**Kick-off: splitboard for backcountry riders**

Riders who climb on skins and ride down powder want one board for both. We need a directional splitboard: a snowboard that parts along its centre line into two touring skis. Planned volume is 1,500 boards a year in one size. Bindings, touring brackets, heel risers and skins are a separate kit.

**Use**
- Rider with clothing: up to 900 N. The board must carry this standing midway over a hollow 0.45 m long.
- On a traverse, half that weight can try to lift one half past the other at a single spot.
- Mean pressure in deep snow: 2.5 kPa at most.
- Changeover: gloved hands, no tools, no loose parts, 80 N at most on any control.
- Joined, the seam must show no gap or base step over 0.5 mm.
- Wet snow and ice, -30 to 40 °C. No fastening hole may lead water to material that swells or rots.

**Size and mass**
- Fits a bag 1.75 m long and 0.35 m wide.
- 4 kg at most, without the kit.

**Must fit the kit**
- Binding threads M6 x 1, with at least three full turns.
- Riding: on each half, two rows of six holes at 25.4 mm pitch, 43 mm from the seam; stance 580 mm.
- Touring bracket, on each half: three holes in a triangle 73 mm wide and 28 mm long, its point forward and 66 mm from the seam.
- Heel riser: two holes 26 mm apart, 66 mm from the seam, the nearer one 160 mm behind the triangle's base.
- Skin tail clip: a notch 6 mm wide in each tail, 59 mm from the seam.

**Cost**
- Factory cost of 300 euros a board, all fittings included. Tooling must pay back at this volume.

Processes and suppliers are open.

## Design

## What the rider does to the joint

Four load cases follow from the brief.

- **Hollow:** 900 N midway over 0.45 m gives 900 × 0.45 / 4 = 101 N·m.
- **Step at the seam:** half the rider lifts one ski against the other at one clip, 450 N.
- **Binding pull:** I let one insert take half the rider, 450 N.
- **Closing:** I choose about 200 N of pull for each shut seam clip and rate it for 300 N in that state. Each end clip is rated for 150 N.

## Size: float against the bag

At 2.5 kPa, 900 N needs 0.36 m². The board is 1,580 mm long and about 306, 267 and 286 mm wide at nose, waist and tail. That gives about 0.43 m², or 2.1 kPa. At these widths a 1.3 m board would just miss the limit.

## Choices that shape the board

| Question | Chosen | Rejected, and why |
|---|---|---|
| Closing the seam | over-centre levers with wire loops | Screw clamps are slow in gloves. Plain hooks leave their play in the seam. |
| Where to clip | two seam clips and a clip at each tip | Tip clips alone leave over 1.5 m of seam to the bindings. |
| Clip fastening | blind steel anchors in ABS blocks | Through bolts would put eight more holes in the base. Spruce alone would crush under the anchors' feet. |
| Core | wood | Under an insert's foot, 450 N / 207 mm² = 2.2 MPa. Foam of 80 kg/m³ crushes at about 1.4 MPa. |
| Skins of the sandwich | glass | Carbon is lighter but costs several times as much, against a 300 euro aim. |

## A sandwich that is thick only where it works

Glass above and below carries bending, and the core carries shear. The core is 7.2 mm thick under the bindings, about 5.1 mm at the seam clips and 2 mm at its ends. Total thickness is 10.35, about 8.3 and 5.15 mm. The thin ends save mass.

Each steel edge has T-shaped teeth lying on the base's flame-treated back. A 0.35 mm tie ply covers them, and its resin locks them in. Rubber 0.2 mm thick lies over the edge's head and the roots of its teeth.

ABS sidewalls and end spacers close off the wood. The core stops 30 mm from the tail and 45 mm from the nose. The end posts stand 13 mm from each tip, so their through holes meet only plastic and glass.

## Steel threads in thin wood

The 34 binding inserts are blind and have wide feet keyed into the core from below. The eight clip anchors are shorter, with a 5.3 mm bore. Run-out and tap lead take three pitches. Coarse M5 would leave 5.3 - 2.4 = 2.9 mm of full thread; M5 x 0.5 leaves 3.8 mm.

Each pair of clip anchors sits in an ABS block, 42 mm wide and 40 mm long, that goes right through the core beside the inner sidewall. The block spreads the anchors' pull. With 450 N at the end of the latch base's tab, 32 mm from the block's middle, the bond under the block sees 450 / 1,230 + 450 × 32 / 10,500 = 1.7 MPa, with the anchors' pockets taken off and no help from its sides. Epoxy on roughened ABS should hold several times that, but a pull test on a cured block has to show it.

## Drawing the seam shut

The latch base sits on the left ski and the hook plate on the right. Each has a tab reaching 7 mm over the other ski, with 30° ramps that take up a 1 mm step.

A 2.5 mm wire loop drops behind the hook's lip. When the lever is shut, the loop's pull passes 0.9 mm below the pivot and holds it shut. The loop is bent 0.4 mm short: 0.2 mm takes up play and the rest springs loop and hook. I estimate their give at 1 mm per kN, which makes 200 N shut and 320 N at dead centre.

At 320 N the loop's bar sees 160 × 7.6 / 1.53 = 795 MPa, taking its legs as equally loaded and free to turn. Hard 301 wire of this size has a tensile strength of about 1,650 MPa and carries that.

Slots let the hook plate move 0.8 mm each way for wear. At the tight end the peak pull is about 320 + 800 = 1,120 N, so the hook is 7075-T6. So is the latch base, for the step at the seam. The lever is 6061-T6.

For touring, the loop folds back onto the lever. Its legs pinch two ears, and wave washers brake the lever.

## Keeping the tips level

Each end clip turns on one post and its jaw takes the post on the other ski. Its skirt lies on both decks and its jaw runs under the post's head, with 0.05 + 0.15 = 0.2 mm of total play. A small lock lever swings behind the post and ends past dead centre. An O-ring draws the tips together and brakes the clip when it is stowed.

## Materials and processes at 1,500 boards

| Pieces | Material | Process, and what it asks |
|---|---|---|
| Base | HDPE, 1.2 mm | cut and laid over the form; back left whole |
| Glass plies | glass fabric in epoxy | cut flat; bent one way only |
| Topsheet | PET, 0.4 mm | cut flat; bent one way only |
| Damping strips | rubber | cut flat |
| Cores | spruce | glued-up panel, bent, routed; round inside corners |
| Sidewalls, clip blocks, spacers | ABS | strip or sheet, routed; spacers die-cut flat |
| Inserts, anchors, posts | stainless 304 | headed and tapped; no undercuts, room below the tap |
| Latch base, lever, hook plate | aluminium | milled in two set-ups, anodised; cutter radii |
| Loop | stainless spring 301 | wire former, then closed on the lever |
| Lever pad | EPDM | die-cut |
| End clip / lock lever | PA6 / acetal | moulded; cored from below / one flat thickness |

The seam clip's three aluminium parts run at 3,000 a year each, so I mill them from bar rather than buy forging dies. The end clip's ribs and hollow justify a mould. Both seam clips are identical, as are both end clips, and one inner sidewall serves either ski.

Bought parts are the toothed edges, studs, nuts, pins, washers, post screws and O-rings.

## Order of assembly

1. Roughen the clip blocks and glue them into the core, press inserts and anchors in from below, then glue on the sidewalls.
2. Stack base, edges, rubber, lower glass, tie ply, core, spacers, upper glass and topsheet. Cure in a heated press, then grind base and edges.
3. Fill the ring round each clip anchor with resin, then set the studs. Bolt on latch bases and hook plates. The inner latch nut must go on before the lever covers it.
4. Fit levers, pads, wave washers and pins, then close the loops into their eyes.
5. Stake the lock levers to the end clips. Fit washers, O-rings, clips, posts and post screws.
6. Close the seam and set the hooks.

## Check against the brief

| Target | Verdict |
|---|---|
| 900 N over 0.45 m | To be tested. With an estimated stiffness of 265 N·m², the glass sees about 40 MPa. |
| 450 N step at one clip | To be tested. With the load at the tab's end, the latch base sees 450 × 24.5 × 6 / (11 × 4²) = 376 MPa at its inner stud hole. 6061-T6 would yield near 275 MPa; 7075-T6 yields near 500 MPa. If the left ski lifts, the hook plate sees more at its inner slot: 450 × 20.3 × 6 / (11.4 × 3.4²) = 416 MPa at its loose end. Traverses repeat this load, and 7075-T6 endures only about 160 MPa in the long run. The fatigue life of both plates has to be worked out, and they may have to be thicker. The inner anchor takes 450 × 46.5 / 22 = 951 N, or 8.8 MPa under its foot. Spruce crushes across the grain at about 3 MPa and would leave the anchor hanging on its epoxy bond; the ABS block yields near 40 MPa. At a tip the lift falls on an end clip, which I rate only for 150 N of pull; its jaw, skirt and post must still be calculated for 450 N upward. |
| 2.5 kPa | Met: 2.1 kPa. |
| Gloves, no tools, no loose parts | No tools and no loose parts: met by layout, as all clip parts stay on the skis. Gloves: to be tested, since the ledge for a finger at the lever's tip is only 4 mm long. |
| 80 N on controls | Not met at the hook's tight end in ice, else to be tested. I estimate about 14 N at the lever's tip at the normal setting and 70 N at the hook's tight end. Ice in the seam adds to both: 0.5 mm of it brings the tight end to at least 70 × 1,620 / 1,120 = 101 N. |
| Seam gap and step 0.5 mm | To be tested; the step depends on grinding the cured skis. |
| Water | To be tested. Threads in the wood are blind and through holes lie beyond it. The 0.5 mm ring round each clip anchor in the deck is filled with resin and has ABS beneath it. |
| -30 to 40 °C | To be tested. PET is brittle in the cold, so the topsheet is one doubt. The PA6 end clips are the other, as dry nylon loses toughness too. Whichever cracks under blows at -30 °C needs a tougher grade. |
| Bag | Met: 1,580 x 306 mm. |
| 4 kg | To be weighed. The estimate is 3.5 kg, above my own aim of 3.2 kg. |
| Kit threads and hole pattern | Met: 3.6 full turns, positions as given. |
| Skin notch | Met: 6 mm wide, 59 mm from the seam. |
| 300 euros | Not costed. Glass, milled clips and shared parts serve it. Whether the moulds and cutting dies pay back at 1,500 boards a year isn't shown either; both sums need suppliers' prices. |

**Weak spots I accept, and one sum still due**
- The board is stiff underfoot for a light rider, and I have not worked out its torsional stiffness. That sum stays open and is due before release.
- The edges hold on polyethylene only through its flame-treated back.
- The touring lever is braked, not locked.
- The seam has no seal.
- A socket of 12 mm outside diameter clears the latch lug by only 0.5 mm at the inner nut.

**Weak spots that can't stay**
- The pivot pin is thin for the hook's tight end. With half of 1,100 N at the middle of each lever cheek, it would see 550 × 2 / 1.53 = 719 MPa and may bend.
- Ice 0.5 mm thick in the seam raises the loop's peak pull to about 820 N. Its bar would then see 410 × 7.6 / 1.53 = 2,040 MPa and bend for good. The hook's tight end would bend it even without ice. Loop and hook must give more per newton, so that ice at any slot setting neither bends bar or pivot pin nor takes the lever past 80 N. How much has to be worked out, and the clip may grow.

The model that follows doesn't yet have the softer seam clip. This holds up the board's release, because a seam clip that fails on a traverse or in ice could make the rider fall.

design.py (build123d, millimetres) builds the pieces and their assembly, and ends with product, the parts list, where each made piece names the folder of its shop programs. Its other words: bodies: what moves as one, the first standing still; joins: how the copies of a body hold; joints: a tree, each at 0 in the pose drawn; after: joints that move first; holds_by: the pair that keeps a setting, or hand, or load; stops: copies that meet at the end of a range; followers: pushed along until they touch; order: each copy with the way it comes from, and how far; show: about six seconds of the product at work; comes_out: pulls right out; limbs: a latch, tab or flap that bends as part of its piece; carries: the load of its use; yearly: how many are made in a year; spec: the ratings, loads, sizes and flows of such a product. Part 1 of 2:

FILE: design.py
"""Splitboard: two laminated skis, held together by two cam-lever seam clips and two locking end clips."""
import math
from functools import cache

from build123d import *

# The seam lies at x = 0, the tail at y = 0 and the running face on the floor.
RIGHT, LEFT = 1, -1
SIDES = {RIGHT: "Right", LEFT: "Left"}
LENGTH, REACH = 1580, 170

# The right ski from tail to nose, as corners (x, y, radius); the sidecut carries shallow grip waves
OUTLINE = [(0, 0, 0), (36, 2, 250), (120, 20, 68), (144, 97, 220), (138, 290, 5000), (136.5, 380, 3500), (132, 525, 4500),
           (135.5, 690, 4500), (136.5, 845, 5000), (149.5, 1085, 6000), (153.5, 1308, 750), (143.5, 1424, 680),
           (118, 1508, 200), (95, 1564, 45), (20, 1578, 200), (0, LENGTH, 0)]
# The running face from the side, as corners (y, z, radius): tail kick, 972 of contact, rockered nose
ROCKER = [(-10, 31, 0), (92, 1.1, 450), (180, 0, 3800), (1233, 0, 20000), (1410, 1, 820), (LENGTH + 10, 54, 0)]
NOTCH_X, NOTCH_W, NOTCH_END = 59, 6, 16  # for the climbing skin's tail clip

# Laminate
BASE_T, GLASS_T, CORE_T, CLIP_CORE_T, SPACER_T, TOP_T, RUBBER_T, GLUE = 1.2, 0.5, 7.2, 5.3, 2, 0.4, 0.2, 0.1
# The edges' teeth lie on the base's flame-treated back, which is left whole. The lower glass fills between them, and a light ply ties both
FLANGE_T, TIE_T = 0.5, 0.35
EDGE_H, LOWER_T = BASE_T + FLANGE_T, FLANGE_T + RUBBER_T
TIE_Z = BASE_T + LOWER_T
CORE_Z = TIE_Z + TIE_T
DECK_Z, LAND_Z, THIN_Z = CORE_Z + CORE_T, CORE_Z + CLIP_CORE_T, CORE_Z + SPACER_T
TOP_Z, TIP_T = LAND_Z + GLASS_T + TOP_T, THIN_Z + GLASS_T + TOP_T
# The core is thickest under the bindings. It tapers to a land under each seam clip, and on to the end spacers
SPAN, DECK_RADII = (30, 1535), (375, 730)
TAPER = [(220, LAND_Z, 1000), (315, DECK_Z, 1000), (1070, DECK_Z, 2000), (1205, LAND_Z, 2000)]
OUTER_W, INNER_W = 7, 4  # the sidewalls
EDGE_SPAN, EDGE_END, EDGE_HEAD, EDGE_W, RUBBER_W = (62, 1515), 0.6, 2, 7, 4.5  # stock ski edge, as ground
TOOTH_PITCH, TOOTH_STEM, TOOTH_GAP, TOOTH_ROOT, TOOTH_BAR = 12, 4, 3, 2.3, 5  # its T-shaped anchor teeth
BEVEL_WAIST, BEVEL_R, BEVEL = (130.5, 560), 7800, 30  # the arc along which the outer sidewall leans in

# Binding inserts M6 x 1: splitboard puck rows, three-hole touring bracket, two-hole heel riser
RIDE_X, RIDE_PITCH, RIDE_COUNT, RIDE_Y, STANCE = 43, 25.4, 6, 337, 580
TOUR_X, TOUR_Y, TOUR_W, TOUR_L, HEEL_Y, HEEL_PITCH = 66, 819, 73, 28, 631, 26
INSERTS = [*((RIDE_X, RIDE_Y + foot + k * RIDE_PITCH) for foot in (0, STANCE) for k in range(RIDE_COUNT)),
           (TOUR_X, HEEL_Y - HEEL_PITCH), (TOUR_X, HEEL_Y), (TOUR_X, TOUR_Y),
           (TOUR_X - TOUR_W / 2, TOUR_Y - TOUR_L), (TOUR_X + TOUR_W / 2, TOUR_Y - TOUR_L)]
# Both kinds are blind, so the wood stays dry; the flats of the foot key into the core
BARREL, FOOT_T, INSERT_FLOOR, THREAD_RUNOUT, POCKET_L, POCKET_R, POCKET_PLAY = 9, 1.2, 0.6, 1.5, 20, 4, 0.3
INSERT = dict(thread=6, pitch=1, foot=19, flats=17, z=CORE_Z, top=DECK_Z, opening=8)  # the deck plies lap its rim
ANCHOR = dict(thread=5, pitch=0.5, foot=17, flats=11, z=CORE_Z + 0.3, top=TOP_Z, opening=10)  # being shallow, it takes a fine-pitch stud; the clip bears on its steel

# Seam clip, about the point where the lever's centre line crosses the seam on the deck
CLIP_Y = (1281, 191)
LATCH_STUDS = (-31, -17.5)  # the inner one lies under the lever
HOOK_STUDS, HOOK_Y = (12.5, 32.5), -28
ANCHORS = {LEFT: [(x, y) for y in CLIP_Y for x in LATCH_STUDS], RIGHT: [(x, y + HOOK_Y) for y in CLIP_Y for x in HOOK_STUDS]}
BLOCK_X, BLOCK_L = 46, 40  # ABS blocks in the core, out to this far from the seam: spruce would crush under the anchors' feet
STUD_L, STUD_IN, STUD_KEY, NUT_AF, NUT_H = 12, 3.8, 2.5, 8, 4  # each stud is run down to the end of its anchor's full thread
CLIP_W, LATCH_END, STUD_HOLE, NUT_ROOM, CORNER = 16.5, -39.5, 5.5, 10.6, 2
TAB_REACH, TAB_NOSE = 7, 1.5
RAMP, RAMP_ANGLE = 1, 30  # lead-ins that bring the skis level as they meet
RAMP_L = RAMP / math.tan(math.radians(RAMP_ANGLE))
SEAT_H, TAB_T, HOOK_T, WASHER_T, PLAY = 4, 3, 7, 0.6, 0.2
PIVOT_X, PIN_D, PIN_L, KNUCKLE_R, LUG_CHAMFER, FORK_DEPTH, ROOF_T = -8, 2.5, 16, 3, 1.2, 3.6, 1.8
WAVE_H = 0.5  # a wave washer, 0.9 high when free, is pressed to this on each side of the lug, and keeps the lever down for touring
LUG_W, PIN_RIDGES, PIN_EYE = NUT_ROOM - 2 * WAVE_H, 2.6, 2.7  # the grooved pin's ridges bite in the lug
WIRE_D, LOOP_W, HINGE_X, BAR_X = 2.5, 23.2, -13.5, 0.4
LOOP_R, LOOP_GAP, LOOP_EYE = 1.5 * WIRE_D, 8.5, WIRE_D + PLAY  # its ends pass right through the lever's cheeks, too far to spring out
LOOP_SPLAY, LOOP_LEAD = 20, 0.5  # its legs stand open until it is closed on the lever, and chamfers lead its ends in
STRETCH = 0.4  # the loop is made this much shorter than it sits: 0.2 takes up the play, the rest springs loop and hook to about 200 N
OVER_CENTRE = 0.9  # the loop's pull passes this far below the pivot
LOOP_Z = HOOK_T + WIRE_D / 2
PIVOT_Z = LOOP_Z + OVER_CENTRE
LEVER_TOP = PIVOT_Z + KNUCKLE_R
LEVER_W, LEVER_END, LEVER_TIP, TIP_W, NECK_W, NECK_X, LEVER_EDGE, RELIEF_R = 20.5, -41, -45, 13, CLIP_W, -16.5, 0.4, 1.5
EAR, EAR_L = 0.3, 3  # folded back for touring, the loop's legs pinch these ears on the lever's shoulders
HEEL_X, FLANK_Z, FINGER_T = -35, SEAT_H + 1, 3  # only the lever's heel rests on the latch base, and a finger finds room under its tip
PAD_RIM, PAD_T, PAD_SUNK = 1.5, 1, 0.6  # a rubber pad, on which a wet glove presses the lever shut
LEVER_OPEN = 45 + math.degrees(math.asin(FORK_DEPTH / (KNUCKLE_R * math.sqrt(2))))  # its roof meets the lug's corner
LOOP_SWING = 180 - math.degrees(math.asin((LEVER_TOP - PAD_SUNK + PAD_T + WIRE_D / 2 - LOOP_Z) / (BAR_X - HINGE_X)))  # its bar lies on the pad
LOOP_DROP = math.degrees(math.asin((HOOK_T - TAB_T) / (BAR_X - HINGE_X)))  # with the skis apart, its bar can sink to the shear tab
ARM_X, ARM_END, ARM_CRANK, HOOK_HEEL_R, HOOK_STEP, HOOK_STEP_R = (-4.2, 3), 8, (-9.5, -14), 9, 5, 1
SLOT_W, ADJUST = 5.1, 0.8  # the slots set the tension, and their flanks keep the hook from turning
LIP_W = 8  # the loop's bar bends over the lip as a spring, which turns its ends into the eyes
LIP_TOP, LIP_LEAN = HOOK_T + 3, 30  # the lip leans over the bar, and keeps it while it draws 2 of gap shut
LIP_ROOT = BAR_X - WIRE_D / 2 * math.tan(math.radians(45 + LIP_LEAN / 2))

# End clip, about its pivot post on the deck, with +y toward the tip
POST_X, POST_END, POST_HEAD, POST_HEAD_T, POST_CROWN, POST_KEY, POST_KEY_DEPTH = 12.5, 13, 9.5, 2.5, 1.8, 3, 1.5
POST_NECK, POST_H, SPIGOT_D, POST_HOLE, POST_WASHER, POST_WASHER_T = 7, 7.6, 5.9, 6.1, 12, 1  # it stands on a washer, its spigot in the ski
POST_THREAD, POST_PITCH, POST_BORE, SUNK_HEAD, SUNK = 4, 0.7, 8.2, 8.96, 0.1  # an ISO 10642 screw, sunk in the base, clamps the ski under the washer
SPIGOT_END, SPIGOT_GAP = 2.7, 0.5  # it ends this far above the running face, and this far short of the screw's head
SPIGOT_Z, SPIGOT_MOUTH = SPIGOT_END - TIP_T, SUNK_HEAD - 2 * (SPIGOT_END - SPIGOT_GAP - SUNK)
CATCH = (-2 * POST_X, 0)
END_CLIP = [(-20, -11.5, 0), (-11, -12.4, 70), (10, -10, 4), (12.8, 0, 20), (10.5, 10.8, 3.5), (-13, 12.4, 150), (-33.5, 10.8, 4), (-37, -1, 15),
            (-36, -9.9, 2.5), (-20, -11.5, 0)]
FLANK = CATCH[0] - POST_NECK / 2  # the jaw's flared mouth rides up on the catch post, to this flat
JAW = [(-29.5, -13, 0), (-29.1, -2, 3), (FLANK, -0.5, 1), (FLANK, POST_NECK / 2, 3), (-20.7, POST_NECK / 2, 3), (-20.7, -4, 3), (-15.5, -13, 0)]
END_CLIP_EDGE, JAW_RAMP, JAW_SLOPE, HEAD_GAP = 0.8, (-15, -4), 7, 0.15  # the jaw's top leads in under the catch post's head
# An O-ring on the pivot post brakes the clip. Its seat is off centre when the clip is shut, so it draws the tips together with 20 N
RING_CORD, RING_SEAT, RING_LEAD, DRAW = 2, 10.6, 0.6, 0.4
CLIP_Z, ROOF_Z, CLIP_WALL, CLIP_BOSS, DRAFT = 0.05, 4.6, 2.6, 14, 3  # cored from below
SKIRT_R, SKIRT_RAMP = 18.5, (1.5, 1)  # the skirt reaches over the seam and lies on both decks
LOCK_PIVOT, STUD_D, STUD_HEAD, STUD_HEAD_T, LOCK_HUB, LOCK_Z, LOCK_T, LOCK_OPEN = (-18.5, 7), 4, 6, 0.8, 8.2, 1.5, 3, 30
CAM_PAST, CAM_ENDS = 4, (3.7, -4)  # the lock's hook is a flat cam that ends past dead centre, so the post cannot push it open
CAM_WAY = (Vector(CATCH) - Vector(LOCK_PIVOT)).normalized().rotate(Axis.Z, CAM_PAST)
CAM = [tuple(Vector(CATCH) + CAM_WAY * POST_NECK / 2 + CAM_WAY.rotate(Axis.Z, 90) * along)[:2] for along in CAM_ENDS]
LOCK = [(*LOCK_PIVOT, 0), (-16.5, 12.8, 2), (-16.5, 15.5, 1), (-22.5, 15.5, 1), (-22.5, 11.2, 0.5), (-33, 10.2, 4), (-36.4, 0.2, 3), (-46, -2.8, 1.5),
        (-46, -6.2, 1.5), (-29.5, -10, 1), (-28.8, -6.8, 2), (*CAM[0], 0.5), (*CAM[1], 1.5), (-28.5, 4.2, 2), (-22, 4.2, 1), (*LOCK_PIVOT, 0)]
# About the stud, as radii and angles: a spring finger's nose clicks over a lobe, opening with 4 N and shutting with 3; its rib stops the lock both ways
FINGER_R, FINGER_ARC, FINGER_FILLET, SPOKE_W, NOSE_AT, NOSE_R, DETENT, FINGER_BEND = (7.3, 11), (-50, 18), 1.2, 3.6, (7, 10), 0.9, 0.6, 5
RIB_R, RIB_ARC, LOCK_ROOM = (4.4, 5.9), (FINGER_ARC[0], 41), 12.2
CLIP_STOWED, CLIP_SWING = 230, 309  # for touring the clip turns over its own ski, clear of tip and skin notch
LOW = (Align.CENTER, Align.CENTER, Align.MIN)
HIGH = (Align.CENTER, Align.CENTER, Align.MAX)


def rounded(corners, off=0):
    """Lines and tangent arcs along corners (u, v, radius), moved to the left by off."""
    points = [Vector(u, v) for u, v, _ in corners]
    ways = [(b - a).normalized() for a, b in zip(points, points[1:])]
    lefts = [Vector(-w.Y, w.X) * off for w in ways]
    edges, here = [], points[0] + lefts[0]
    for k in range(1, len(points) - 1):
        reach = corners[k][2] * math.tan(math.radians(ways[k - 1].get_angle(ways[k])) / 2)
        start, end = points[k] - ways[k - 1] * reach + lefts[k - 1], points[k] + ways[k] * reach + lefts[k]
        edges += [Edge.make_line(here, start), Edge.make_tangent_arc(start, ways[k - 1], end)]
        here = end
    return Wire([*edges, Edge.make_line(here, points[-1] + lefts[-1])])


def crossing(wire, axis):
    """The point and the direction of a wire where an axis crosses it."""
    point = Vector(wire.intersect(axis)[0])
    return point, wire.tangent_at(point)


@cache
def rocker_at(y, level=0):
    """The point (y, z) that lies level above the running face at y, and the face's direction there."""
    point, way = crossing(rounded(ROCKER), Axis((y, 0, 0), (0, 1, 0)))
    return point + Vector(-way.Y, way.X) * level, way


def on_rocker(x, y, level=0):
    point, way = rocker_at(y, level)
    return Location(Plane((x, point.X, point.Y), x_dir=(1, 0, 0), z_dir=(0, -way.Y, way.X)))


def deck_corners(tip, blend):
    """One end of the core's top: parallel to the running face at the tip, and blended into the land under the seam clip."""
    a, along = rocker_at(tip, THIN_Z)
    return [(a.X, a.Y, 0), (a.X + (LAND_Z - a.Y) * along.X / along.Y, LAND_Z, blend)]


DECK = [*deck_corners(-9, DECK_RADII[0]), *TAPER, *deck_corners(LENGTH + 9, DECK_RADII[1])[::-1]]


def layer(low, high, under=ROCKER, over=None):
    """The slab between two levels of a side profile, wider than the board."""
    a, b = rounded(under, low), rounded(over or under, high)
    with BuildPart() as slab:
        with BuildSketch(Plane.YZ):
            with BuildLine():
                add([a, b])
                Line(a @ 0, b @ 0)
                Line(a @ 1, b @ 1)
            make_face()
        extrude(amount=REACH, both=True)
    return slab.part


@cache
def area(inset=0):
    """The right ski from above, with its outer side moved in."""
    side = rounded(OUTLINE, inset)
    with BuildSketch() as plan:
        with BuildLine():
            add(side)
            Line(side @ 0, side @ 1)
        make_face()
    return plan.sketch


@cache
def past(y, gap=0):
    """All between y and the nearer tip, from above; its border crosses the outer sidewall squarely."""
    way = math.copysign(1, y - LENGTH / 2)
    knee, along = crossing(rounded(OUTLINE, OUTER_W), Axis((0, y, 0), (1, 0, 0)))
    knee += along * gap * way
    far, tip = knee + Vector(along.Y, -along.X * rocker_at(y)[1].X ** 2) * 2 * OUTER_W, y + way * REACH
    with BuildSketch() as plan:
        Polygon((-OUTER_W, knee.Y), knee, far, (far.X, tip), (-OUTER_W, tip), align=None)
    return plan.sketch


def rim(outer, near, far, ends=EDGE_SPAN, gap=0):
    """A band along the outer side or along the seam, from near to far inside it."""
    with BuildSketch() as plan:
        if outer:
            add(area(near))
            add(area(far), mode=Mode.SUBTRACT)
        else:
            with Locations((near, 0)):
                Rectangle(far - near, LENGTH, align=Align.MIN)
        add([past(y, gap) for y in ends], mode=Mode.SUBTRACT)
    return plan.faces().sort_by(SortBy.AREA)[-1]


def ski_plan():
    with BuildSketch() as plan:
        add(area())
        with Locations((NOTCH_X, 0)):
            SlotOverall(2 * NOTCH_END, NOTCH_W, rotation=90, mode=Mode.SUBTRACT)
    return plan.sketch


def posts(side, level=0):
    return [on_rocker(side * POST_X, y, level) for y in (LENGTH - POST_END, POST_END)]


def nuts(side):
    """The inserts and anchors of one ski: their sizes and their places."""
    return (INSERT, [(side * x, y) for x, y in INSERTS]), (ANCHOR, ANCHORS[side])


def ply(plan, slab, side):
    """What an outline leaves of a slab, on the left or the right ski."""
    with BuildPart() as piece:
        extrude(Pos(0, 0, -CORE_T) * plan, REACH, dir=(0, 0, 1))
        add(slab, mode=Mode.INTERSECT)
        if side == LEFT:
            mirror(about=Plane.YZ, mode=Mode.REPLACE)
    return piece.part


def tip_plate(plan, thickness):
    """A flat plate in a tip's core layer, with edges square to its faces."""
    middle = ply(plan, layer(CORE_Z, CORE_Z + SPACER_T / 2), RIGHT).faces().filter_by(lambda face: face.normal_at().Z > 0.5)
    return extrude(middle[0], thickness / 2, both=True)


def core_layer(plan, side):
    """A piece between the glass plies, which ends square against the spacers."""
    with BuildPart() as slab:
        add(layer(CORE_Z, 0, over=DECK))
        add([tip_plate(past(y), CORE_T) for y in SPAN], mode=Mode.SUBTRACT)
    return ply(plan, slab.part, side)


def pierced(sheet, side):
    """A ply that runs out to the tips, where the posts pass through it."""
    with BuildPart() as piece:
        add(sheet)
        with Locations(*(place * Rot(180, 0, 0) for place in posts(side))):
            CounterSinkHole(POST_HOLE / 2, SUNK_HEAD / 2 + SUNK, 2 * TIP_T, 90)
    return piece.part


def between_edges(width):
    """The ski from above, less a band of that width along each steel edge."""
    with BuildSketch() as plan:
        add(ski_plan())
        add([rim(outer, -1, width + GLUE, gap=EDGE_END) for outer in (True, False)], mode=Mode.SUBTRACT)
    return plan.sketch


def deck_plan(side, height):
    """A ply on the deck: it follows the sidewall's lean, and is open at the inserts. These are pressed capped, and
    like the post holes and the outline they are cut in the cured ski; here each ply is cut alone."""
    with BuildSketch() as plan:
        add(ski_plan())
        with Locations((BEVEL_WAIST[0] + BEVEL_R, BEVEL_WAIST[1])):
            Circle(BEVEL_R + height * math.tan(math.radians(BEVEL)), mode=Mode.SUBTRACT)
        for kind, places in nuts(side):
            with Locations(*((abs(x), y) for x, y in places)):
                Circle(kind["opening"] / 2, mode=Mode.SUBTRACT)
    return plan.sketch


def make_base(side):
    return pierced(ply(between_edges(EDGE_HEAD), layer(0, BASE_T), side), side)


def make_lower_glass(side):
    return pierced(ply(between_edges(EDGE_W), layer(BASE_T, TIE_Z), side), side)


def make_tie_ply(side):  # light glass over the full width: its resin runs between the edges' teeth and locks them in
    return pierced(ply(ski_plan(), layer(TIE_Z, CORE_Z), side), side)


def make_upper_glass(side):
    return pierced(ply(deck_plan(side, GLASS_T / 2), layer(0, GLASS_T, DECK), side), side)


def make_topsheet(side):
    return pierced(ply(deck_plan(side, GLASS_T + TOP_T), layer(GLASS_T, GLASS_T + TOP_T, DECK), side), side)


def make_edge(outer, side):  # cut from the coil, bent to the base and tacked on its back; the grind of the cured ski's base and edges is left out
    line = rounded(OUTLINE) if outer else Edge.make_line((0, LENGTH), (0, 0))
    steps = [(k + 0.5) * TOOTH_PITCH / line.length for k in range(int(line.length / TOOTH_PITCH))]
    steps = [u for u in steps if EDGE_SPAN[0] + TOOTH_PITCH / 2 < (line @ u).Y < EDGE_SPAN[1] - TOOTH_PITCH / 2]
    window = (TOOTH_PITCH - TOOTH_STEM) / 2
    half = [(window, TOOTH_ROOT), (window, TOOTH_BAR), (TOOTH_GAP / 2, TOOTH_BAR), (TOOTH_GAP / 2, EDGE_W + 1)]
    with BuildPart() as edge:
        add(ply(rim(outer, 0, EDGE_W), layer(0, EDGE_H), RIGHT))
        add(ply(rim(outer, EDGE_HEAD, EDGE_W + 1, gap=1), layer(-1, BASE_T), RIGHT), mode=Mode.SUBTRACT)
        with BuildSketch():
            with Locations(*(Plane(line @ u, x_dir=line % u, z_dir=(0, 0, 1)) for u in steps)):
                Polygon(*half, *((-x, y) for x, y in half[::-1]), align=None)
        extrude(amount=REACH, mode=Mode.SUBTRACT)
    return edge.part if side == RIGHT else mirror(edge.part, Plane.YZ)


def make_damping_strip(outer, side):  # it leaves the teeth's bars bare for the resin
    return ply(rim(outer, 0, RUBBER_W), layer(EDGE_H, TIE_Z), side)


def make_inner_sidewall():
    return core_layer(rim(False, 0, INNER_W, SPAN, SPACER_T), RIGHT)


def make_outer_sidewall(side):
    lean = CORE_T * math.tan(math.radians(BEVEL))
    with BuildPart() as wall:
        add(core_layer(rim(True, 0, OUTER_W, SPAN, SPACER_T), side))
        with Locations((side * (BEVEL_WAIST[0] + BEVEL_R), BEVEL_WAIST[1], DECK_Z)):
            Cone(BEVEL_R - lean, BEVEL_R + lean, 2 * CORE_T, rotation=(0, 0, 90), mode=Mode.SUBTRACT)
    return wall.part


def core_plan(side, end=None):
    """The wood from above, or the block let into it round the clip anchors near one end."""
    rows = sorted({y for _, y in ANCHORS[side]})
    with BuildSketch() as plan:
        add(area(OUTER_W))
        Rectangle(2 * INNER_W, 2 * LENGTH, mode=Mode.SUBTRACT)
        with Locations(*((0, y) for y in (rows if end is None else rows[end:end + 1]))):
            RectangleRounded(2 * BLOCK_X, BLOCK_L, POCKET_R, mode=Mode.SUBTRACT if end is None else Mode.INTERSECT)
    return plan.sketch

def make_core(side, end=None):
    with BuildPart() as core:
        add(core_layer(core_plan(side, end), side))
        for kind, places in nuts(side):
            with BuildSketch(Plane.XY.offset(kind["z"] + FOOT_T)):
                with Locations(*places):
                    RectangleRounded(kind["flats"] + POCKET_PLAY, POCKET_L, POCKET_R)
            extrude(amount=-CORE_T, mode=Mode.SUBTRACT)
            with Locations(*places):
                Hole((BARREL + GLUE) / 2, 2 * CORE_T)
    return core.part


def make_clip_block(end, side):
    return make_core(side, end)


def spacer_plan(end):
    with BuildSketch() as plan:
        add(ski_plan())
        add(past(SPAN[end], GLUE), mode=Mode.INTERSECT)
    return plan.sketch


def make_spacer(end, side):  # glued to the ends of core and sidewalls, it keeps the wood dry
    spacer = tip_plate(spacer_plan(end), SPACER_T)
    return pierced(spacer if side == RIGHT else mirror(spacer, Plane.YZ), side)


def make_insert(kind):
    height = kind["top"] - kind["z"]
    with BuildPart() as insert:
        with BuildSketch():
            Circle(kind["foot"] / 2)
            Rectangle(kind["flats"], POCKET_L, mode=Mode.INTERSECT)
        extrude(amount=FOOT_T)
        Cylinder(BARREL / 2, height, align=LOW)
        with Locations((0, 0, height)):
            CounterBoreHole((kind["thread"] - kind["pitch"]) / 2, kind["thread"] / 2, thread_depth(kind), height - INSERT_FLOOR)
    return insert.part


def thread_depth(kind):
    return kind["top"] - kind["z"] - INSERT_FLOOR - THREAD_RUNOUT * kind["pitch"]

def ramp(way, z, up):
    """The wedge that leaves a lead-in at the end of a tab, which points along way; it slopes up or down from the face at z."""
    with BuildPart() as wedge:
        with BuildSketch(Plane.XZ):
            Polygon((way * (TAB_REACH - RAMP_L), z), (way * TAB_REACH, z), (way * TAB_REACH, z + up * RAMP), align=None)
        extrude(amount=REACH, both=True)
    return wedge.part


def latch_plan():
    half, rear, step = CLIP_W / 2, HOOK_Y + CLIP_W / 2 + PLAY, PIVOT_X + KNUCKLE_R
    with BuildSketch() as plan:
        Polygon((LATCH_END, half), (LATCH_END, -half), (step, -half), (step, rear), (TAB_REACH, rear), (TAB_REACH, TAB_NOSE), (0, half), align=None)
        fillet(plan.vertices(), CORNER)
    return plan.sketch


def seat_plan():
    with BuildSketch() as plan:
        add(latch_plan())
        with Locations((PIVOT_X + KNUCKLE_R, 0)):
            Rectangle(-LATCH_END, CLIP_W, align=(Align.MAX, Align.CENTER), mode=Mode.INTERSECT)
    return plan.sketch


def make_latch_base():
    with BuildPart() as latch:
        extrude(latch_plan(), TAB_T, dir=(0, 0, 1))  # its shear tab reaches over the right ski
        add([ramp(RIGHT, 0, 1), ramp(RIGHT, TAB_T, -1)], mode=Mode.SUBTRACT)
        extrude(seat_plan(), SEAT_H, dir=(0, 0, 1))
        with Locations((PIVOT_X, 0, 0)):
            Box(2 * KNUCKLE_R, LUG_W, LEVER_TOP, align=LOW)
        chamfer(latch.edges().group_by(Axis.Z)[-1].sort_by(Axis.X)[0], LUG_CHAMFER)
        with Locations(*((x, 0) for x in LATCH_STUDS)):
            Hole(STUD_HOLE / 2)
        with Locations(Location((PIVOT_X, 0, PIVOT_Z), (90, 0, 0))):
            Hole(PIN_D / 2)
    return latch.part


def lever_plan():
    flank = [(PIVOT_X + KNUCKLE_R, NECK_W / 2), (NECK_X, NECK_W / 2), (NECK_X, LEVER_W / 2 + EAR), (NECK_X - EAR_L, LEVER_W / 2),
             (LEVER_END, LEVER_W / 2), (LEVER_END, TIP_W / 2)]
    with BuildSketch() as plan:
        Polygon(*flank, (LEVER_TIP, 0), *((x, -y) for x, y in flank[::-1]), align=None)
        fillet([v for v in plan.vertices() if v.X < HINGE_X and abs(v.Y) <= NECK_W / 2], RELIEF_R)
        fillet([v for v in plan.vertices() if abs(v.Y) > LEVER_W / 2 - GLUE and round(v.X, 3) in (NECK_X, LEVER_END)], LEVER_EDGE)
    return plan.sketch


def lever_openings():
    """The window over the outer nut, and the fork that straddles the lug."""
    with BuildSketch() as plan:
        with Locations((LATCH_STUDS[0], 0)):
            Circle(NUT_ROOM / 2)
        with Locations((PIVOT_X - FORK_DEPTH, 0)):
            Rectangle(CLIP_W, NUT_ROOM, align=(Align.MIN, Align.CENTER))
            with GridLocations(1, NUT_ROOM - 2 * RELIEF_R, 1, 2):  # corner reliefs under the pad
                SlotCenterToCenter(1, 2 * RELIEF_R)
    return plan.sketch


def pad_plan(front, gap=0):
    """The recess in the lever's top, open toward the fork; the pad is gap smaller."""
    half, tongue, step = LEVER_W / 2 - PAD_RIM - gap, NUT_ROOM / 2 - gap, NECK_X - PAD_RIM - gap
    flank = [(front, tongue), (step, tongue), (step, half), (LEVER_END + PAD_RIM + gap, half)]
    with BuildSketch() as plan:
        Polygon(*flank, *((x, -y) for x, y in flank[::-1]), align=None)
        fillet([v for v in plan.vertices() if v.X < NECK_X], RELIEF_R)
    return plan.sketch


def make_cam_lever():
    with BuildPart() as lever:
        with BuildSketch(Plane.XY.offset(SEAT_H)):
            add(lever_plan())
        extrude(amount=LEVER_TOP - SEAT_H)
        for x, z, way in ((HEEL_X, FLANK_Z, Align.MIN), (PIVOT_X - KNUCKLE_R, PIVOT_Z - KNUCKLE_R, Align.MIN), (LEVER_END, LEVER_TOP - FINGER_T, Align.MAX)):
            with Locations((x, 0, z)):
                Box(REACH, REACH, z, align=(way, Align.CENTER, Align.MAX), mode=Mode.SUBTRACT)
        with BuildSketch(Plane.XZ):
            with Locations((PIVOT_X, PIVOT_Z)):
                Rectangle(CLIP_W, CLIP_W, align=(Align.MIN, Align.CENTER))
                Circle(KNUCKLE_R, mode=Mode.SUBTRACT)
        extrude(amount=CLIP_W, both=True, mode=Mode.SUBTRACT)
        extrude(lever_openings(), LEVER_TOP, dir=(0, 0, 1), mode=Mode.SUBTRACT)
        with Locations((LATCH_STUDS[0], 0, LEVER_TOP - ROOF_T)):  # room for the nuts
            Box(REACH, NUT_ROOM, LEVER_TOP, align=(Align.MIN, Align.CENTER, Align.MAX), mode=Mode.SUBTRACT)
        with BuildSketch(Plane.XY.offset(LEVER_TOP)):
            add(pad_plan(PIVOT_X))
        extrude(amount=-PAD_SUNK, mode=Mode.SUBTRACT)
        for x, z, d in ((PIVOT_X, PIVOT_Z, PIN_EYE), (HINGE_X, LOOP_Z, LOOP_EYE)):
            with Locations(Location((x, 0, z), (90, 0, 0))):
                Hole(d / 2)
    return lever.part


def make_lever_pad():
    with BuildPart() as pad:
        with BuildSketch():
            add(pad_plan(PIVOT_X - FORK_DEPTH - GLUE, GLUE))
            with Locations((LATCH_STUDS[0], 0)):
                Circle(NUT_ROOM / 2, mode=Mode.SUBTRACT)
        extrude(amount=PAD_T)
    return pad.part


def loop_path(fitted=True):
    """The loop's centre line, as it sits or as it is bent: shorter, and open, with the start of each shoulder still part of the bar."""
    splay, length = (0, BAR_X - HINGE_X) if fitted else (LOOP_SPLAY, BAR_X - HINGE_X - STRETCH)
    half = LOOP_W / 2 - LOOP_R + LOOP_R * math.radians(splay)
    with BuildLine() as path:
        bar = Line((BAR_X, 0), (BAR_X, half))
        shoulder = JernArc(bar @ 1, bar % 1, LOOP_R, 90 - splay)
        leg = PolarLine(shoulder @ 1, length - 2 * LOOP_R, direction=shoulder % 1)
        elbow = JernArc(leg @ 1, leg % 1, LOOP_R, 90)
        PolarLine(elbow @ 1, (LOOP_W - LOOP_GAP) / 2 - LOOP_R, direction=elbow % 1)
        mirror(about=Plane.XZ)
    return Pos(0, 0, LOOP_Z) * path.wire()


def make_loop(fitted=True):
    path = loop_path(fitted)
    with BuildPart() as loop:
        with BuildSketch(Plane(path @ 0, z_dir=path % 0)):
            Circle(WIRE_D / 2)
        sweep(path=path)
        chamfer(loop.faces().filter_by(GeomType.PLANE).edges(), LOOP_LEAD)
    return loop.part


def hook_plan():
    front, rear, end = HOOK_Y + CLIP_W / 2, HOOK_Y - CLIP_W / 2, HOOK_STUDS[1]
    with BuildSketch() as plan:
        with BuildLine():
            FilletPolyline((end, front), (ARM_X[1], front), (ARM_X[1], ARM_END), (ARM_X[0], ARM_END), radius=CORNER)
            FilletPolyline((ARM_X[0], ARM_END), (ARM_X[0], ARM_CRANK[0]), (-TAB_REACH, ARM_CRANK[1]), (-TAB_REACH, rear), (end, rear),
                           radius=[2 * CORNER, 2 * CORNER, HOOK_HEEL_R])
            ThreePointArc((end, rear), (end + CLIP_W / 2, HOOK_Y), (end, front))
        make_face()
    return plan.sketch


def make_hook_plate():  # its arm is the spring that gives when there is ice in the seam
    over = (LIP_TOP - HOOK_T) * math.tan(math.radians(LIP_LEAN))
    with BuildPart() as hook:
        extrude(hook_plan(), HOOK_T, dir=(0, 0, 1))
        with BuildSketch(Plane.XZ):
            Polygon((ARM_X[0], HOOK_T), (LIP_ROOT, HOOK_T), (LIP_ROOT + over, LIP_TOP), (ARM_X[0], LIP_TOP), align=None)
        extrude(amount=LIP_W / 2, both=True)
        with Locations((0, HOOK_Y + CLIP_W / 2, 0)):  # the arm passes over the latch base's tab
            Box(2 * CLIP_W, 2 * CLIP_W, TAB_T + PLAY, align=(Align.CENTER, Align.MIN, Align.MIN), mode=Mode.SUBTRACT)
        add(ramp(LEFT, 0, 1), mode=Mode.SUBTRACT)
        with BuildSketch(Plane.XZ):  # its foot is lower, under the washers and nuts
            with Locations((HOOK_STEP, SEAT_H - WASHER_T)):
                RectangleRounded(REACH, LIP_TOP, HOOK_STEP_R, align=Align.MIN)
        extrude(amount=REACH, both=True, mode=Mode.SUBTRACT)
        with BuildSketch():
            with Locations(*((x, HOOK_Y) for x in HOOK_STUDS)):
                SlotCenterToCenter(2 * ADJUST, SLOT_W)
        extrude(amount=HOOK_T, mode=Mode.SUBTRACT)
    return hook.part


def end_clip_plan():
    with BuildSketch(Plane.XY.offset(CLIP_Z)) as plan:
        add(Face(rounded(END_CLIP)))
    return plan.sketch


def end_clip_hull():
    top = POST_H - HEAD_GAP
    with BuildPart() as hull:
        extrude(end_clip_plan(), top - CLIP_Z, taper=DRAFT)
        fillet(hull.edges().group_by(Axis.Z)[-1], END_CLIP_EDGE)
        with Locations(Location((*JAW_RAMP, top), (JAW_SLOPE, 0, 0))):
            Box(REACH, REACH, POST_H, align=(Align.MAX, Align.CENTER, Align.MIN), mode=Mode.SUBTRACT)
    return hull.part


def round_stud(radius, angle):
    return Vector(LOCK_PIVOT) + Vector(radius, 0).rotate(Axis.Z, angle)


def sector(radii, arc):
    """A curved strip round the lock's stud."""
    with BuildSketch() as strip:
        with BuildLine():
            inner, outer = [CenterArc(LOCK_PIVOT, radius, arc[0], arc[1] - arc[0]) for radius in radii]
            Line(inner @ 0, outer @ 0)
            Line(inner @ 1, outer @ 1)
        make_face()
    return strip.sketch


def rib_plan():
    """Its lobe just fills the way between the nose's two resting places."""
    rest, crest = NOSE_AT[0], NOSE_AT[0] + DETENT
    centre = (crest ** 2 - rest ** 2) / (2 * (crest - rest * math.cos(math.radians(LOCK_OPEN / 2))))
    with BuildSketch() as rib:
        with Locations(round_stud(centre, NOSE_AT[1] - LOCK_OPEN / 2)):
            Circle(crest - centre - NOSE_R)
        add(sector((RIB_R[1], crest), RIB_ARC), mode=Mode.INTERSECT)
        add(sector(RIB_R, RIB_ARC))
    return rib.sketch


def make_end_clip(staked=True):
    depth, boss_z, head_z = ROOF_Z - CLIP_Z, POST_WASHER_T + PLAY / 2, LOCK_Z - PLAY / 2 - STUD_HEAD_T
    with BuildPart() as clip:
        add(end_clip_hull())
        with BuildSketch(Plane.XZ):  # beyond the skirt only the roof is left; the skirt's foot has a lead-in
            Polygon((SKIRT_R - SKIRT_RAMP[0], CLIP_Z), (REACH, CLIP_Z), (REACH, ROOF_Z), (SKIRT_R + PLAY, ROOF_Z), (SKIRT_R, CLIP_Z + SKIRT_RAMP[1]), align=None)
        revolve(axis=Axis.Z, mode=Mode.SUBTRACT)
        with BuildSketch(Plane.XY.offset(CLIP_Z)):
            offset(end_clip_plan(), -CLIP_WALL)
            Circle(SKIRT_R - CLIP_WALL, mode=Mode.INTERSECT)
        extrude(amount=depth, taper=DRAFT, mode=Mode.SUBTRACT)
        fillet(clip.faces(Select.LAST).sort_by(Axis.Z)[-1].edges(), END_CLIP_EDGE)
        with Locations((*LOCK_PIVOT, CLIP_Z)):  # room for the lock lever
            Cone(LOCK_ROOM + PLAY, LOCK_ROOM, depth, align=LOW, mode=Mode.SUBTRACT)
        with BuildSketch(Plane.XY.offset(LOCK_Z + PLAY)):
            add(rib_plan())
        extrude(amount=ROOF_Z - LOCK_Z - PLAY)
        with Locations((-DRAW, 0, boss_z)):
            Cone(CLIP_BOSS / 2, CLIP_BOSS / 2 + PLAY, ROOF_Z - boss_z, align=LOW)
            Cylinder(RING_SEAT / 2, ROOF_Z - boss_z, align=LOW, mode=Mode.SUBTRACT)
            Cone(RING_SEAT / 2 + RING_LEAD / 2, RING_SEAT / 2, RING_LEAD, align=LOW, mode=Mode.SUBTRACT)
        with BuildSketch():
            with Locations((-DRAW / 2, 0)):
                SlotCenterToCenter(DRAW, POST_NECK + PLAY)
        extrude(amount=POST_H, mode=Mode.SUBTRACT)
        with BuildSketch():
            with BuildLine():
                add(rounded(JAW))
                Line(JAW[0][:2], JAW[-1][:2])
            make_face()
        extrude(amount=POST_H, mode=Mode.SUBTRACT)
        with Locations((*LOCK_PIVOT, ROOF_Z)):  # the lock lever's pivot stud, heat-staked over it
            Cylinder(STUD_D / 2, ROOF_Z - head_z + (0 if staked else STUD_HEAD_T * ((STUD_HEAD / STUD_D) ** 2 - 1)), align=HIGH)
        if staked:
            with Locations((*LOCK_PIVOT, head_z)):
                Cylinder(STUD_HEAD / 2, STUD_HEAD_T, align=LOW)
    return clip.part


def make_lock_lever():
    with BuildPart() as lock:
        with BuildSketch(Plane.XY.offset(LOCK_Z)) as plan:
            add([Face(rounded(LOCK)), sector(FINGER_R, FINGER_ARC)])
            with Locations(round_stud(*NOSE_AT)):
                Circle(NOSE_R)
            with Locations(LOCK_PIVOT):
                Rectangle(FINGER_R[1], SPOKE_W, rotation=FINGER_ARC[0], align=(Align.MIN, Align.MAX))
                Circle(LOCK_HUB / 2)
                Circle((STUD_D + PLAY) / 2, mode=Mode.SUBTRACT)
            fillet(plan.vertices().sort_by_distance(round_stud(FINGER_R[0], FINGER_ARC[0]))[0], FINGER_FILLET)
        extrude(amount=LOCK_T)
    return lock.part


def make_post():
    with BuildPart() as post:
        for d, low, high in ((SPIGOT_D, SPIGOT_Z, POST_WASHER_T), (POST_NECK, POST_WASHER_T, POST_H), (POST_HEAD, POST_H, POST_H + POST_HEAD_T)):
            with Locations((0, 0, low)):
                Cylinder(d / 2, high - low, align=LOW)
        fillet(post.edges().sort_by(Axis.Z)[-1], POST_CROWN)
        with BuildSketch(Plane.XY.offset(POST_H + POST_HEAD_T)):
            RegularPolygon(POST_KEY / 2, 6, major_radius=False)
        extrude(amount=-POST_KEY_DEPTH, mode=Mode.SUBTRACT)
        with Locations(Location((0, 0, SPIGOT_Z), (180, 0, 0))):
            CounterSinkHole(POST_THREAD / 2, SPIGOT_MOUTH / 2, POST_BORE - THREAD_RUNOUT * POST_PITCH, 90)
            Hole((POST_THREAD - POST_PITCH) / 2, POST_BORE)
    return post.part


def make_sunk_screw(d, length, key):  # ISO 10642
    height = (SUNK_HEAD - d) / 2
    with BuildPart() as screw:
        Cone(d / 2, SUNK_HEAD / 2, height, align=HIGH)
        Cylinder(d / 2, length, align=HIGH)
        with BuildSketch():
            RegularPolygon(key / 2, 6, major_radius=False)
        extrude(amount=-0.6 * height, mode=Mode.SUBTRACT)
    return screw.part


def make_stud(d):  # DIN 913
    with BuildPart() as stud:
        Cylinder(d / 2, STUD_L, align=HIGH)
        with BuildSketch():
            RegularPolygon(STUD_KEY / 2, 6, major_radius=False)
        extrude(amount=-STUD_KEY, mode=Mode.SUBTRACT)
    return stud.part


def make_nut(d):  # DIN 934
    with BuildPart() as nut:
        with BuildSketch():
            RegularPolygon(NUT_AF / 2, 6, major_radius=False, rotation=90)
        extrude(amount=NUT_H)
        Hole(d / 2)
    return nut.part


def make_washer(bore, outside, thickness):  # the grip washer's serrations and the wave washer's wave are left off
    with BuildPart() as washer:
        Cylinder(outside / 2, thickness, align=LOW)
        Hole(bore / 2)
    return washer.part


def make_friction_ring():
    with BuildPart() as ring:
        Torus((POST_NECK + RING_CORD) / 2, RING_CORD / 2)
    return ring.part


def make_pivot_pin():  # ISO 8742: three grooves raise ridges on its middle third, and only these are drawn
    with BuildPart() as pin:
        Cylinder(PIN_D / 2, PIN_L, align=LOW)
        chamfer(pin.edges().filter_by(GeomType.CIRCLE), PIN_D / 10)
        with BuildSketch(Plane.XY.offset(PIN_L / 3)):
            with PolarLocations(PIN_RIDGES / 4, 3, 60):
                Circle(PIN_RIDGES / 4)
        extrude(amount=PIN_L / 3)
    return pin.part


CLIPS = [Pos(0, y, TOP_Z) for y in CLIP_Y]
END_CLIPS = [posts(RIGHT, TIP_T)[0], posts(LEFT, TIP_T)[1] * Rot(0, 0, 180)]

if __name__ == "__main__":
    insert, anchor, post = make_insert(INSERT), make_insert(ANCHOR), make_post()
    inner_strip, inner_sidewall = make_damping_strip(False, RIGHT), make_inner_sidewall()
    latch_base, cam_lever, loop, hook_plate, pivot_pin = make_latch_base(), make_cam_lever(), make_loop(), make_hook_plate(), make_pivot_pin()
    lever_pad, wave_washer, end_clip, lock_lever = make_lever_pad(), make_washer(2.7, 6, WAVE_H), make_end_clip(), make_lock_lever()
    stud, nut, post_screw = make_stud(ANCHOR["thread"]), make_nut(ANCHOR["thread"]), make_sunk_screw(POST_THREAD, 8, 2.5)
    grip_washer, post_washer, friction_ring = make_washer(5.3, 9, WASHER_T), make_washer(6, POST_WASHER, POST_WASHER_T), make_friction_ring()
    assembly = Compound(children=[
        Location() * make_base(RIGHT),  # Right base-1
        Location() * make_base(LEFT),  # Left base-1
        Location() * make_edge(True, RIGHT),  # Right outer edge-1
        Location() * make_edge(True, LEFT),  # Left outer edge-1
        Location() * make_edge(False, RIGHT),  # Right inner edge-1
        Location() * make_edge(False, LEFT),  # Left inner edge-1
        Location() * make_damping_strip(True, RIGHT),  # Right damping strip-1
        Location() * make_damping_strip(True, LEFT),  # Left damping strip-1
        *[Pos(x, 0, 0) * inner_strip for x in (0, -RUBBER_W)],  # Inner damping strip
        Location() * make_lower_glass(RIGHT),  # Right lower glass-1
        Location() * make_lower_glass(LEFT),  # Left lower glass-1
        Location() * make_tie_ply(RIGHT),  # Right tie ply-1
        Location() * make_tie_ply(LEFT),  # Left tie ply-1
        Location() * make_core(RIGHT),  # Right core-1
        Location() * make_core(LEFT),  # Left core-1
        Location() * make_clip_block(1, RIGHT),  # Right nose block-1
        Location() * make_clip_block(1, LEFT),  # Left nose block-1
        Location() * make_clip_block(0, RIGHT),  # Right tail block-1
        Location() * make_clip_block(0, LEFT),  # Left tail block-1
        Location() * make_outer_sidewall(RIGHT),  # Right sidewall-1
        Location() * make_outer_sidewall(LEFT),  # Left sidewall-1
        *[Pos(x, 0, 0) * inner_sidewall for x in (0, -INNER_W)],  # Inner sidewall
        Location() * make_spacer(1, RIGHT),  # Right nose spacer-1
        Location() * make_spacer(1, LEFT),  # Left nose spacer-1
        Location() * make_spacer(0, RIGHT),  # Right tail spacer-1
        Location() * make_spacer(0, LEFT),  # Left tail spacer-1
        Location() * make_upper_glass(RIGHT),  # Right upper glass-1

        Location() * make_upper_glass(LEFT),  # Left upper glass-1
        Location() * make_topsheet(RIGHT),  # Right topsheet-1
        Location() * make_topsheet(LEFT),  # Left topsheet-1
        *[Pos(side * x, y, INSERT["z"]) * insert for side in SIDES for x, y in INSERTS],  # Binding insert
        *[Pos(x, y, ANCHOR["z"]) * anchor for side in SIDES for x, y in ANCHORS[side]],  # Clip anchor
        *[place * latch_base for place in CLIPS],  # Latch base
        *[place * cam_lever for place in CLIPS],  # Cam lever
        *[place * Pos(0, 0, LEVER_TOP - PAD_SUNK) * lever_pad for place in CLIPS],  # Lever pad
        *[place * Location((PIVOT_X, PIN_L / 2, PIVOT_Z), (90, 0, 0)) * pivot_pin for place in CLIPS],  # Pivot pin
        *[place * Location((PIVOT_X, way * LUG_W / 2, PIVOT_Z), (-way * 90, 0, 0)) * wave_washer for way in (1, -1) for place in CLIPS],  # Wave washer
        *[place * loop for place in CLIPS],  # Loop
        *[place * hook_plate for place in CLIPS],  # Hook plate
        *[Pos(x, y, TOP_Z + SEAT_H - WASHER_T) * grip_washer for x, y in ANCHORS[RIGHT]],  # Grip washer
        *[Pos(x, y, TOP_Z + STUD_L - STUD_IN) * stud for side in SIDES for x, y in ANCHORS[side]],  # Clip stud with thread lock
        *[Pos(x, y, TOP_Z + SEAT_H) * nut for side in SIDES for x, y in ANCHORS[side]],  # Clip nut with thread lock
        *[place * end_clip for place in END_CLIPS],  # End clip
        *[place * lock_lever for place in END_CLIPS],  # Lock lever

        *[place * Pos(0, 0, POST_WASHER_T + RING_CORD / 2) * friction_ring for place in END_CLIPS],  # Friction ring
        *[place * post for side in SIDES for place in posts(side, TIP_T)],  # Post
        *[place * post_washer for side in SIDES for place in posts(side, TIP_T)],  # Post washer
        *[place * Rot(180, 0, 0) * post_screw for side in SIDES for place in posts(side, SUNK)],  # Post screw with nylon patch
    ])

PLIES = {"base": ("HDPE", "black plastic"), "damping strip": ("rubber", "black rubber"), "lower glass": ("fabric", "#3a4442 plastic"), "core": ("spruce", "maple"),
         "sidewall": ("ABS", "#1c1c1e plastic"), "nose spacer": ("ABS", "#1c1c1e plastic"), "tail spacer": ("ABS", "#1c1c1e plastic"),
         "nose block": ("ABS", "#1c1c1e plastic"), "tail block": ("ABS", "#1c1c1e plastic"),
         "tie ply": ("fabric", "#3a4442 plastic"), "upper glass": ("fabric", "#3a4442 plastic"), "topsheet": ("PET", "#0e7c86 plastic")}
EDGES = ("outer edge", "inner edge")
MADE = {**{f"{hand} {name}": stuff for hand in SIDES.values() for name, stuff in PLIES.items()},
        "Inner damping strip": PLIES["damping strip"], "Inner sidewall": PLIES["sidewall"],
        **dict.fromkeys(("Binding insert", "Clip anchor", "Post"), ("stainless steel 304", "stainless steel")),
        "Latch base": ("aluminium 7075-T6", "black anodised"), "Hook plate": ("aluminium 7075-T6", "black anodised"),
        "Cam lever": ("aluminium 6061-T6", "aluminium"), "Lever pad": ("rubber EPDM", "black rubber"),
        "Loop": ("stainless spring steel 301", "stainless steel"), "End clip": ("PA6", "black plastic"), "Lock lever": ("acetal (POM)", "black plastic")}
BOUGHT = {"Clip stud with thread lock": f"set screw DIN 913 M5x{ANCHOR['pitch']}x{STUD_L}", "Clip nut with thread lock": f"hexagon nut DIN 934 M5x{ANCHOR['pitch']}",
          "Post screw with nylon patch": "ISO10642 M4x8",
          "Pivot pin": "grooved pin ISO 8742 2.5x16", "Grip washer": "serrated safety washer DIN 9250 S 5", "Post washer": "shim ring DIN 988 6x12x1",
          "Wave washer": "DIN137 M2.5"}
EXTRA = {"Loop": {"set": True}, "Wave washer": {"material": "stainless spring steel 301"}, "Grip washer": {"finish": "blackened steel"}, "End clip": {"set": True},
         **{name: {"threads": [{"male": male, "d": ANCHOR["thread"], "pitch": ANCHOR["pitch"], "from": [0, 0, 0], "to": [0, 0, end]}]}
            for name, male, end in (("Clip stud with thread lock", True, -STUD_L), ("Clip nut with thread lock", False, NUT_H))}}


def copies(name, count, side):
    """The copies of a piece on one ski, which has count of them."""
    return [f"{name}-{k + 1 + count * (side == LEFT)}" for k in range(count)]


def laminate(side):
    """The copies in one ski, its glued joins, and its lay-up."""
    c = {name: f"{SIDES[side]} {name}-1" for name in (*PLIES, *EDGES)}
    c["inner strip"], c["inner sidewall"] = copies("Inner damping strip", 1, side)[0], copies("Inner sidewall", 1, side)[0]
    inserts, anchors = copies("Binding insert", len(INSERTS), side), copies("Clip anchor", len(ANCHORS[side]), side)
    threaded = inserts + anchors
    # One epoxy cure in a heated press shapes and bonds the whole stack; on the polyethylene it holds by the flame-treated back
    middle = ("core", "sidewall", "inner sidewall")
    spacers, blocks = ("nose spacer", "tail spacer"), ("nose block", "tail block")
    bonds = {"base": (*EDGES, "lower glass"), "damping strip": ("outer edge",), "inner strip": ("inner edge",), "core": (*middle[1:], *spacers, *blocks), "sidewall": spacers, "inner sidewall": blocks,
             "tie ply": (*EDGES, "damping strip", "inner strip", "lower glass", *middle, *spacers, *blocks), "upper glass": (*middle, *spacers, *blocks, "topsheet")}
    joins = [[c[a], c[b], "glue"] for a, others in bonds.items() for b in others] + [[nut, c["core"], "glue"] for nut in inserts]
    joins += [[nut, c[blocks[k // 2]], "glue"] for k, nut in enumerate(anchors)]
    down = lambda *names: {"put": [c.get(name, name) for name in names], "from": [0, 0, 1], "travel": 70}
    steps = [{"put": [c["base"]]}, down(*EDGES), down("damping strip", "inner strip"), down("lower glass"), down("tie ply"),
             down(f"@{c['core']}"), down(*spacers), down("upper glass"), down("topsheet")]
    core = {"group": c["core"], "steps": [{"put": [c["core"]]}, down(*blocks), {"put": threaded, "from": [0, 0, -1], "travel": 20}, down("sidewall", "inner sidewall")]}
    return [*c.values(), *threaded], joins, [core, {"group": f"{SIDES[side]} ski", "steps": steps}]


def point(place, *local):
    return list((place * Pos(*local)).position)


def normal(place, way=1):
    return list(Plane(place).z_dir * way)


def on_hook(lever):
    """Both seam clips with their levers at that angle, while the loops' bars lie on the hooks."""
    rise = Vector(HINGE_X - PIVOT_X, -OVER_CENTRE).rotate(Axis.Z, -lever).Y + OVER_CENTRE
    return {joint: lever - math.degrees(math.asin(rise / (BAR_X - HINGE_X))) * joint.endswith("loop") for joint in UNLATCHED}


(right_ski, right_joins, right_order), (_, left_joins, left_order) = laminate(RIGHT), laminate(LEFT)
STUD, NUT, POST_SCREW = "Clip stud with thread lock", "Clip nut with thread lock", "Post screw with nylon patch"
SEAM, ENDS = list(enumerate(zip(("front", "rear"), CLIPS), 1)), list(enumerate(zip(("nose", "tail"), END_CLIPS), 1))
UNLATCHED = {f"{name} {part}": angle for _, (name, _) in SEAM for part, angle in (("lever", LEVER_OPEN), ("loop", LOOP_SWING))}
UNLOCKED = {f"{name} lock": LOCK_OPEN for _, (name, _) in ENDS}
STOWED = {f"{name} clip": CLIP_STOWED for _, (name, _) in ENDS}
APART = {"split": 240}
FINGER_ROOT = tuple(round_stud(sum(FINGER_R) / 2, FINGER_ARC[0]))[:2]
FINGER_BOX = [[FINGER_ROOT[0], -POST_X, 0], [0, POST_X, POST_H]]
shut = lambda pose: dict.fromkeys(pose, 0)

product = {
    "name": "Splitboard",
    "yearly": 1500,
    "pieces": {**{name: {"folder": name.lower().replace(" ", "_"), "material": material, "finish": finish, **EXTRA.get(name, {})} for name, (material, finish) in MADE.items()},
               **{name: {"bought": part, "material": "stainless steel 304", "finish": "stainless steel", **EXTRA.get(name, {})} for name, part in BOUGHT.items()},
               **{f"{hand} {name}": {"bought": f"toothed ski edge from the coil, {EDGE_HEAD} x {EDGE_W}, hardened 48 HRC", "material": "spring steel", "finish": "steel"}
                  for hand in SIDES.values() for name in EDGES},
               "Friction ring": {"bought": f"ORING {POST_NECK}x{RING_CORD}", "material": "rubber EPDM", "finish": "black rubber"}},
    "bodies": {"left ski": ["Left core-1"],
               "right ski": [*right_ski, *copies("Hook plate", 2, RIGHT), *copies("Grip washer", 4, RIGHT), *copies(STUD, 4, RIGHT), *copies(NUT, 4, RIGHT),
                             "Friction ring-1", *copies("Post", 2, RIGHT), *copies("Post washer", 2, RIGHT), *copies(POST_SCREW, 2, RIGHT)],
               **{f"{name} lever": [f"Cam lever-{k}", f"Lever pad-{k}"] for k, (name, _) in SEAM},
               **{f"{name} loop": [f"Loop-{k}"] for k, (name, _) in SEAM},
               **{f"{name} {body}": [f"{piece}-{k}"] for k, (name, _) in ENDS for body, piece in (("clip", "End clip"), ("lock", "Lock lever"))}},
    "joins": [*right_joins, *left_joins, *([f"Pivot pin-{k}", f"Latch base-{k}", "press"] for k, _ in SEAM),
              *([f"Lever pad-{k}", f"Cam lever-{k}", "glue"] for k, _ in SEAM)],  # the pad has a frost-proof acrylic adhesive
    "joints": [
        # Unclipped, the skis part any way that frees the tabs
        {"name": "split", "type": "slide", "on": "left ski", "moves": "right ski", "at": [0, LENGTH / 2, TOP_Z], "axis": [0.28, -0.96, 0], "range": [0, LENGTH],
         "comes_out": True, "after": {**UNLATCHED, **UNLOCKED, **STOWED}},
        # A lever swings alone once its loop is folded back; on the hook, the two move together, and the loop's pull past centre locks it
        *({"name": f"{name} lever", "type": "hinge", "on": "left ski", "moves": f"{name} lever", "at": point(place, PIVOT_X, 0, PIVOT_Z), "axis": [0, 1, 0],
           "range": [0, LEVER_OPEN], "after": {f"{name} loop": LOOP_SWING}, "holds_by": [f"Wave washer-{k}", f"Cam lever-{k}"]} for k, (name, place) in SEAM),
        # Under a shut lever the hook's lip locks the loop; it swings all the way only with the skis apart
        *({"name": f"{name} loop", "type": "hinge", "on": f"{name} lever", "moves": f"{name} loop", "at": point(place, HINGE_X, 0, LOOP_Z), "axis": [0, -1, 0],
           "range": [-LOOP_DROP, LOOP_SWING], "after": APART, "holds_by": [f"Loop-{k}", f"Cam lever-{k}"]} for k, (name, place) in SEAM),
        *({"name": f"{name} clip", "type": "hinge", "on": ski, "moves": f"{name} clip", "at": point(place, 0, 0, 0), "axis": normal(place, -1), "range": [0, CLIP_SWING],
           "after": {f"{name} lock": LOCK_OPEN}, "holds_by": [f"Friction ring-{k}", f"End clip-{k}"]} for (k, (name, place)), ski in zip(ENDS, ("right ski", "left ski"))),
        *({"name": f"{name} lock", "type": "hinge", "on": f"{name} clip", "moves": f"{name} lock", "at": point(place, *LOCK_PIVOT, LOCK_Z), "axis": normal(place, -1),
           "range": [0, LOCK_OPEN], "holds_by": [f"Lock lever-{k}", f"End clip-{k}"]} for k, (name, place) in ENDS)],
    "limbs": [{"name": f"{name} finger", "of": f"Lock lever-{k}", "box": FINGER_BOX, "at": point(place, *FINGER_ROOT, LOCK_Z + LOCK_T / 2), "axis": normal(place, -1),
               "range": [0, FINGER_BEND]} for k, (name, place) in ENDS],
    "followers": [{"joint": f"{name} finger", "between": [f"{name} finger", f"End clip-{k}"], "toward": -1} for k, (name, _) in ENDS],
    "stops": [*({"joint": f"{name} lever", "at": at, "between": [f"Cam lever-{k}", f"Latch base-{k}"]} for k, (name, _) in SEAM for at in (0, LEVER_OPEN)),
              *({"joint": f"{name} lock", "at": at, "between": [f"Lock lever-{k}", f"End clip-{k}"]} for k, (name, _) in ENDS for at in (0, LOCK_OPEN)),
              {"joint": "split", "at": 0, "between": ["Right inner edge-1", "Left inner edge-1"]}],
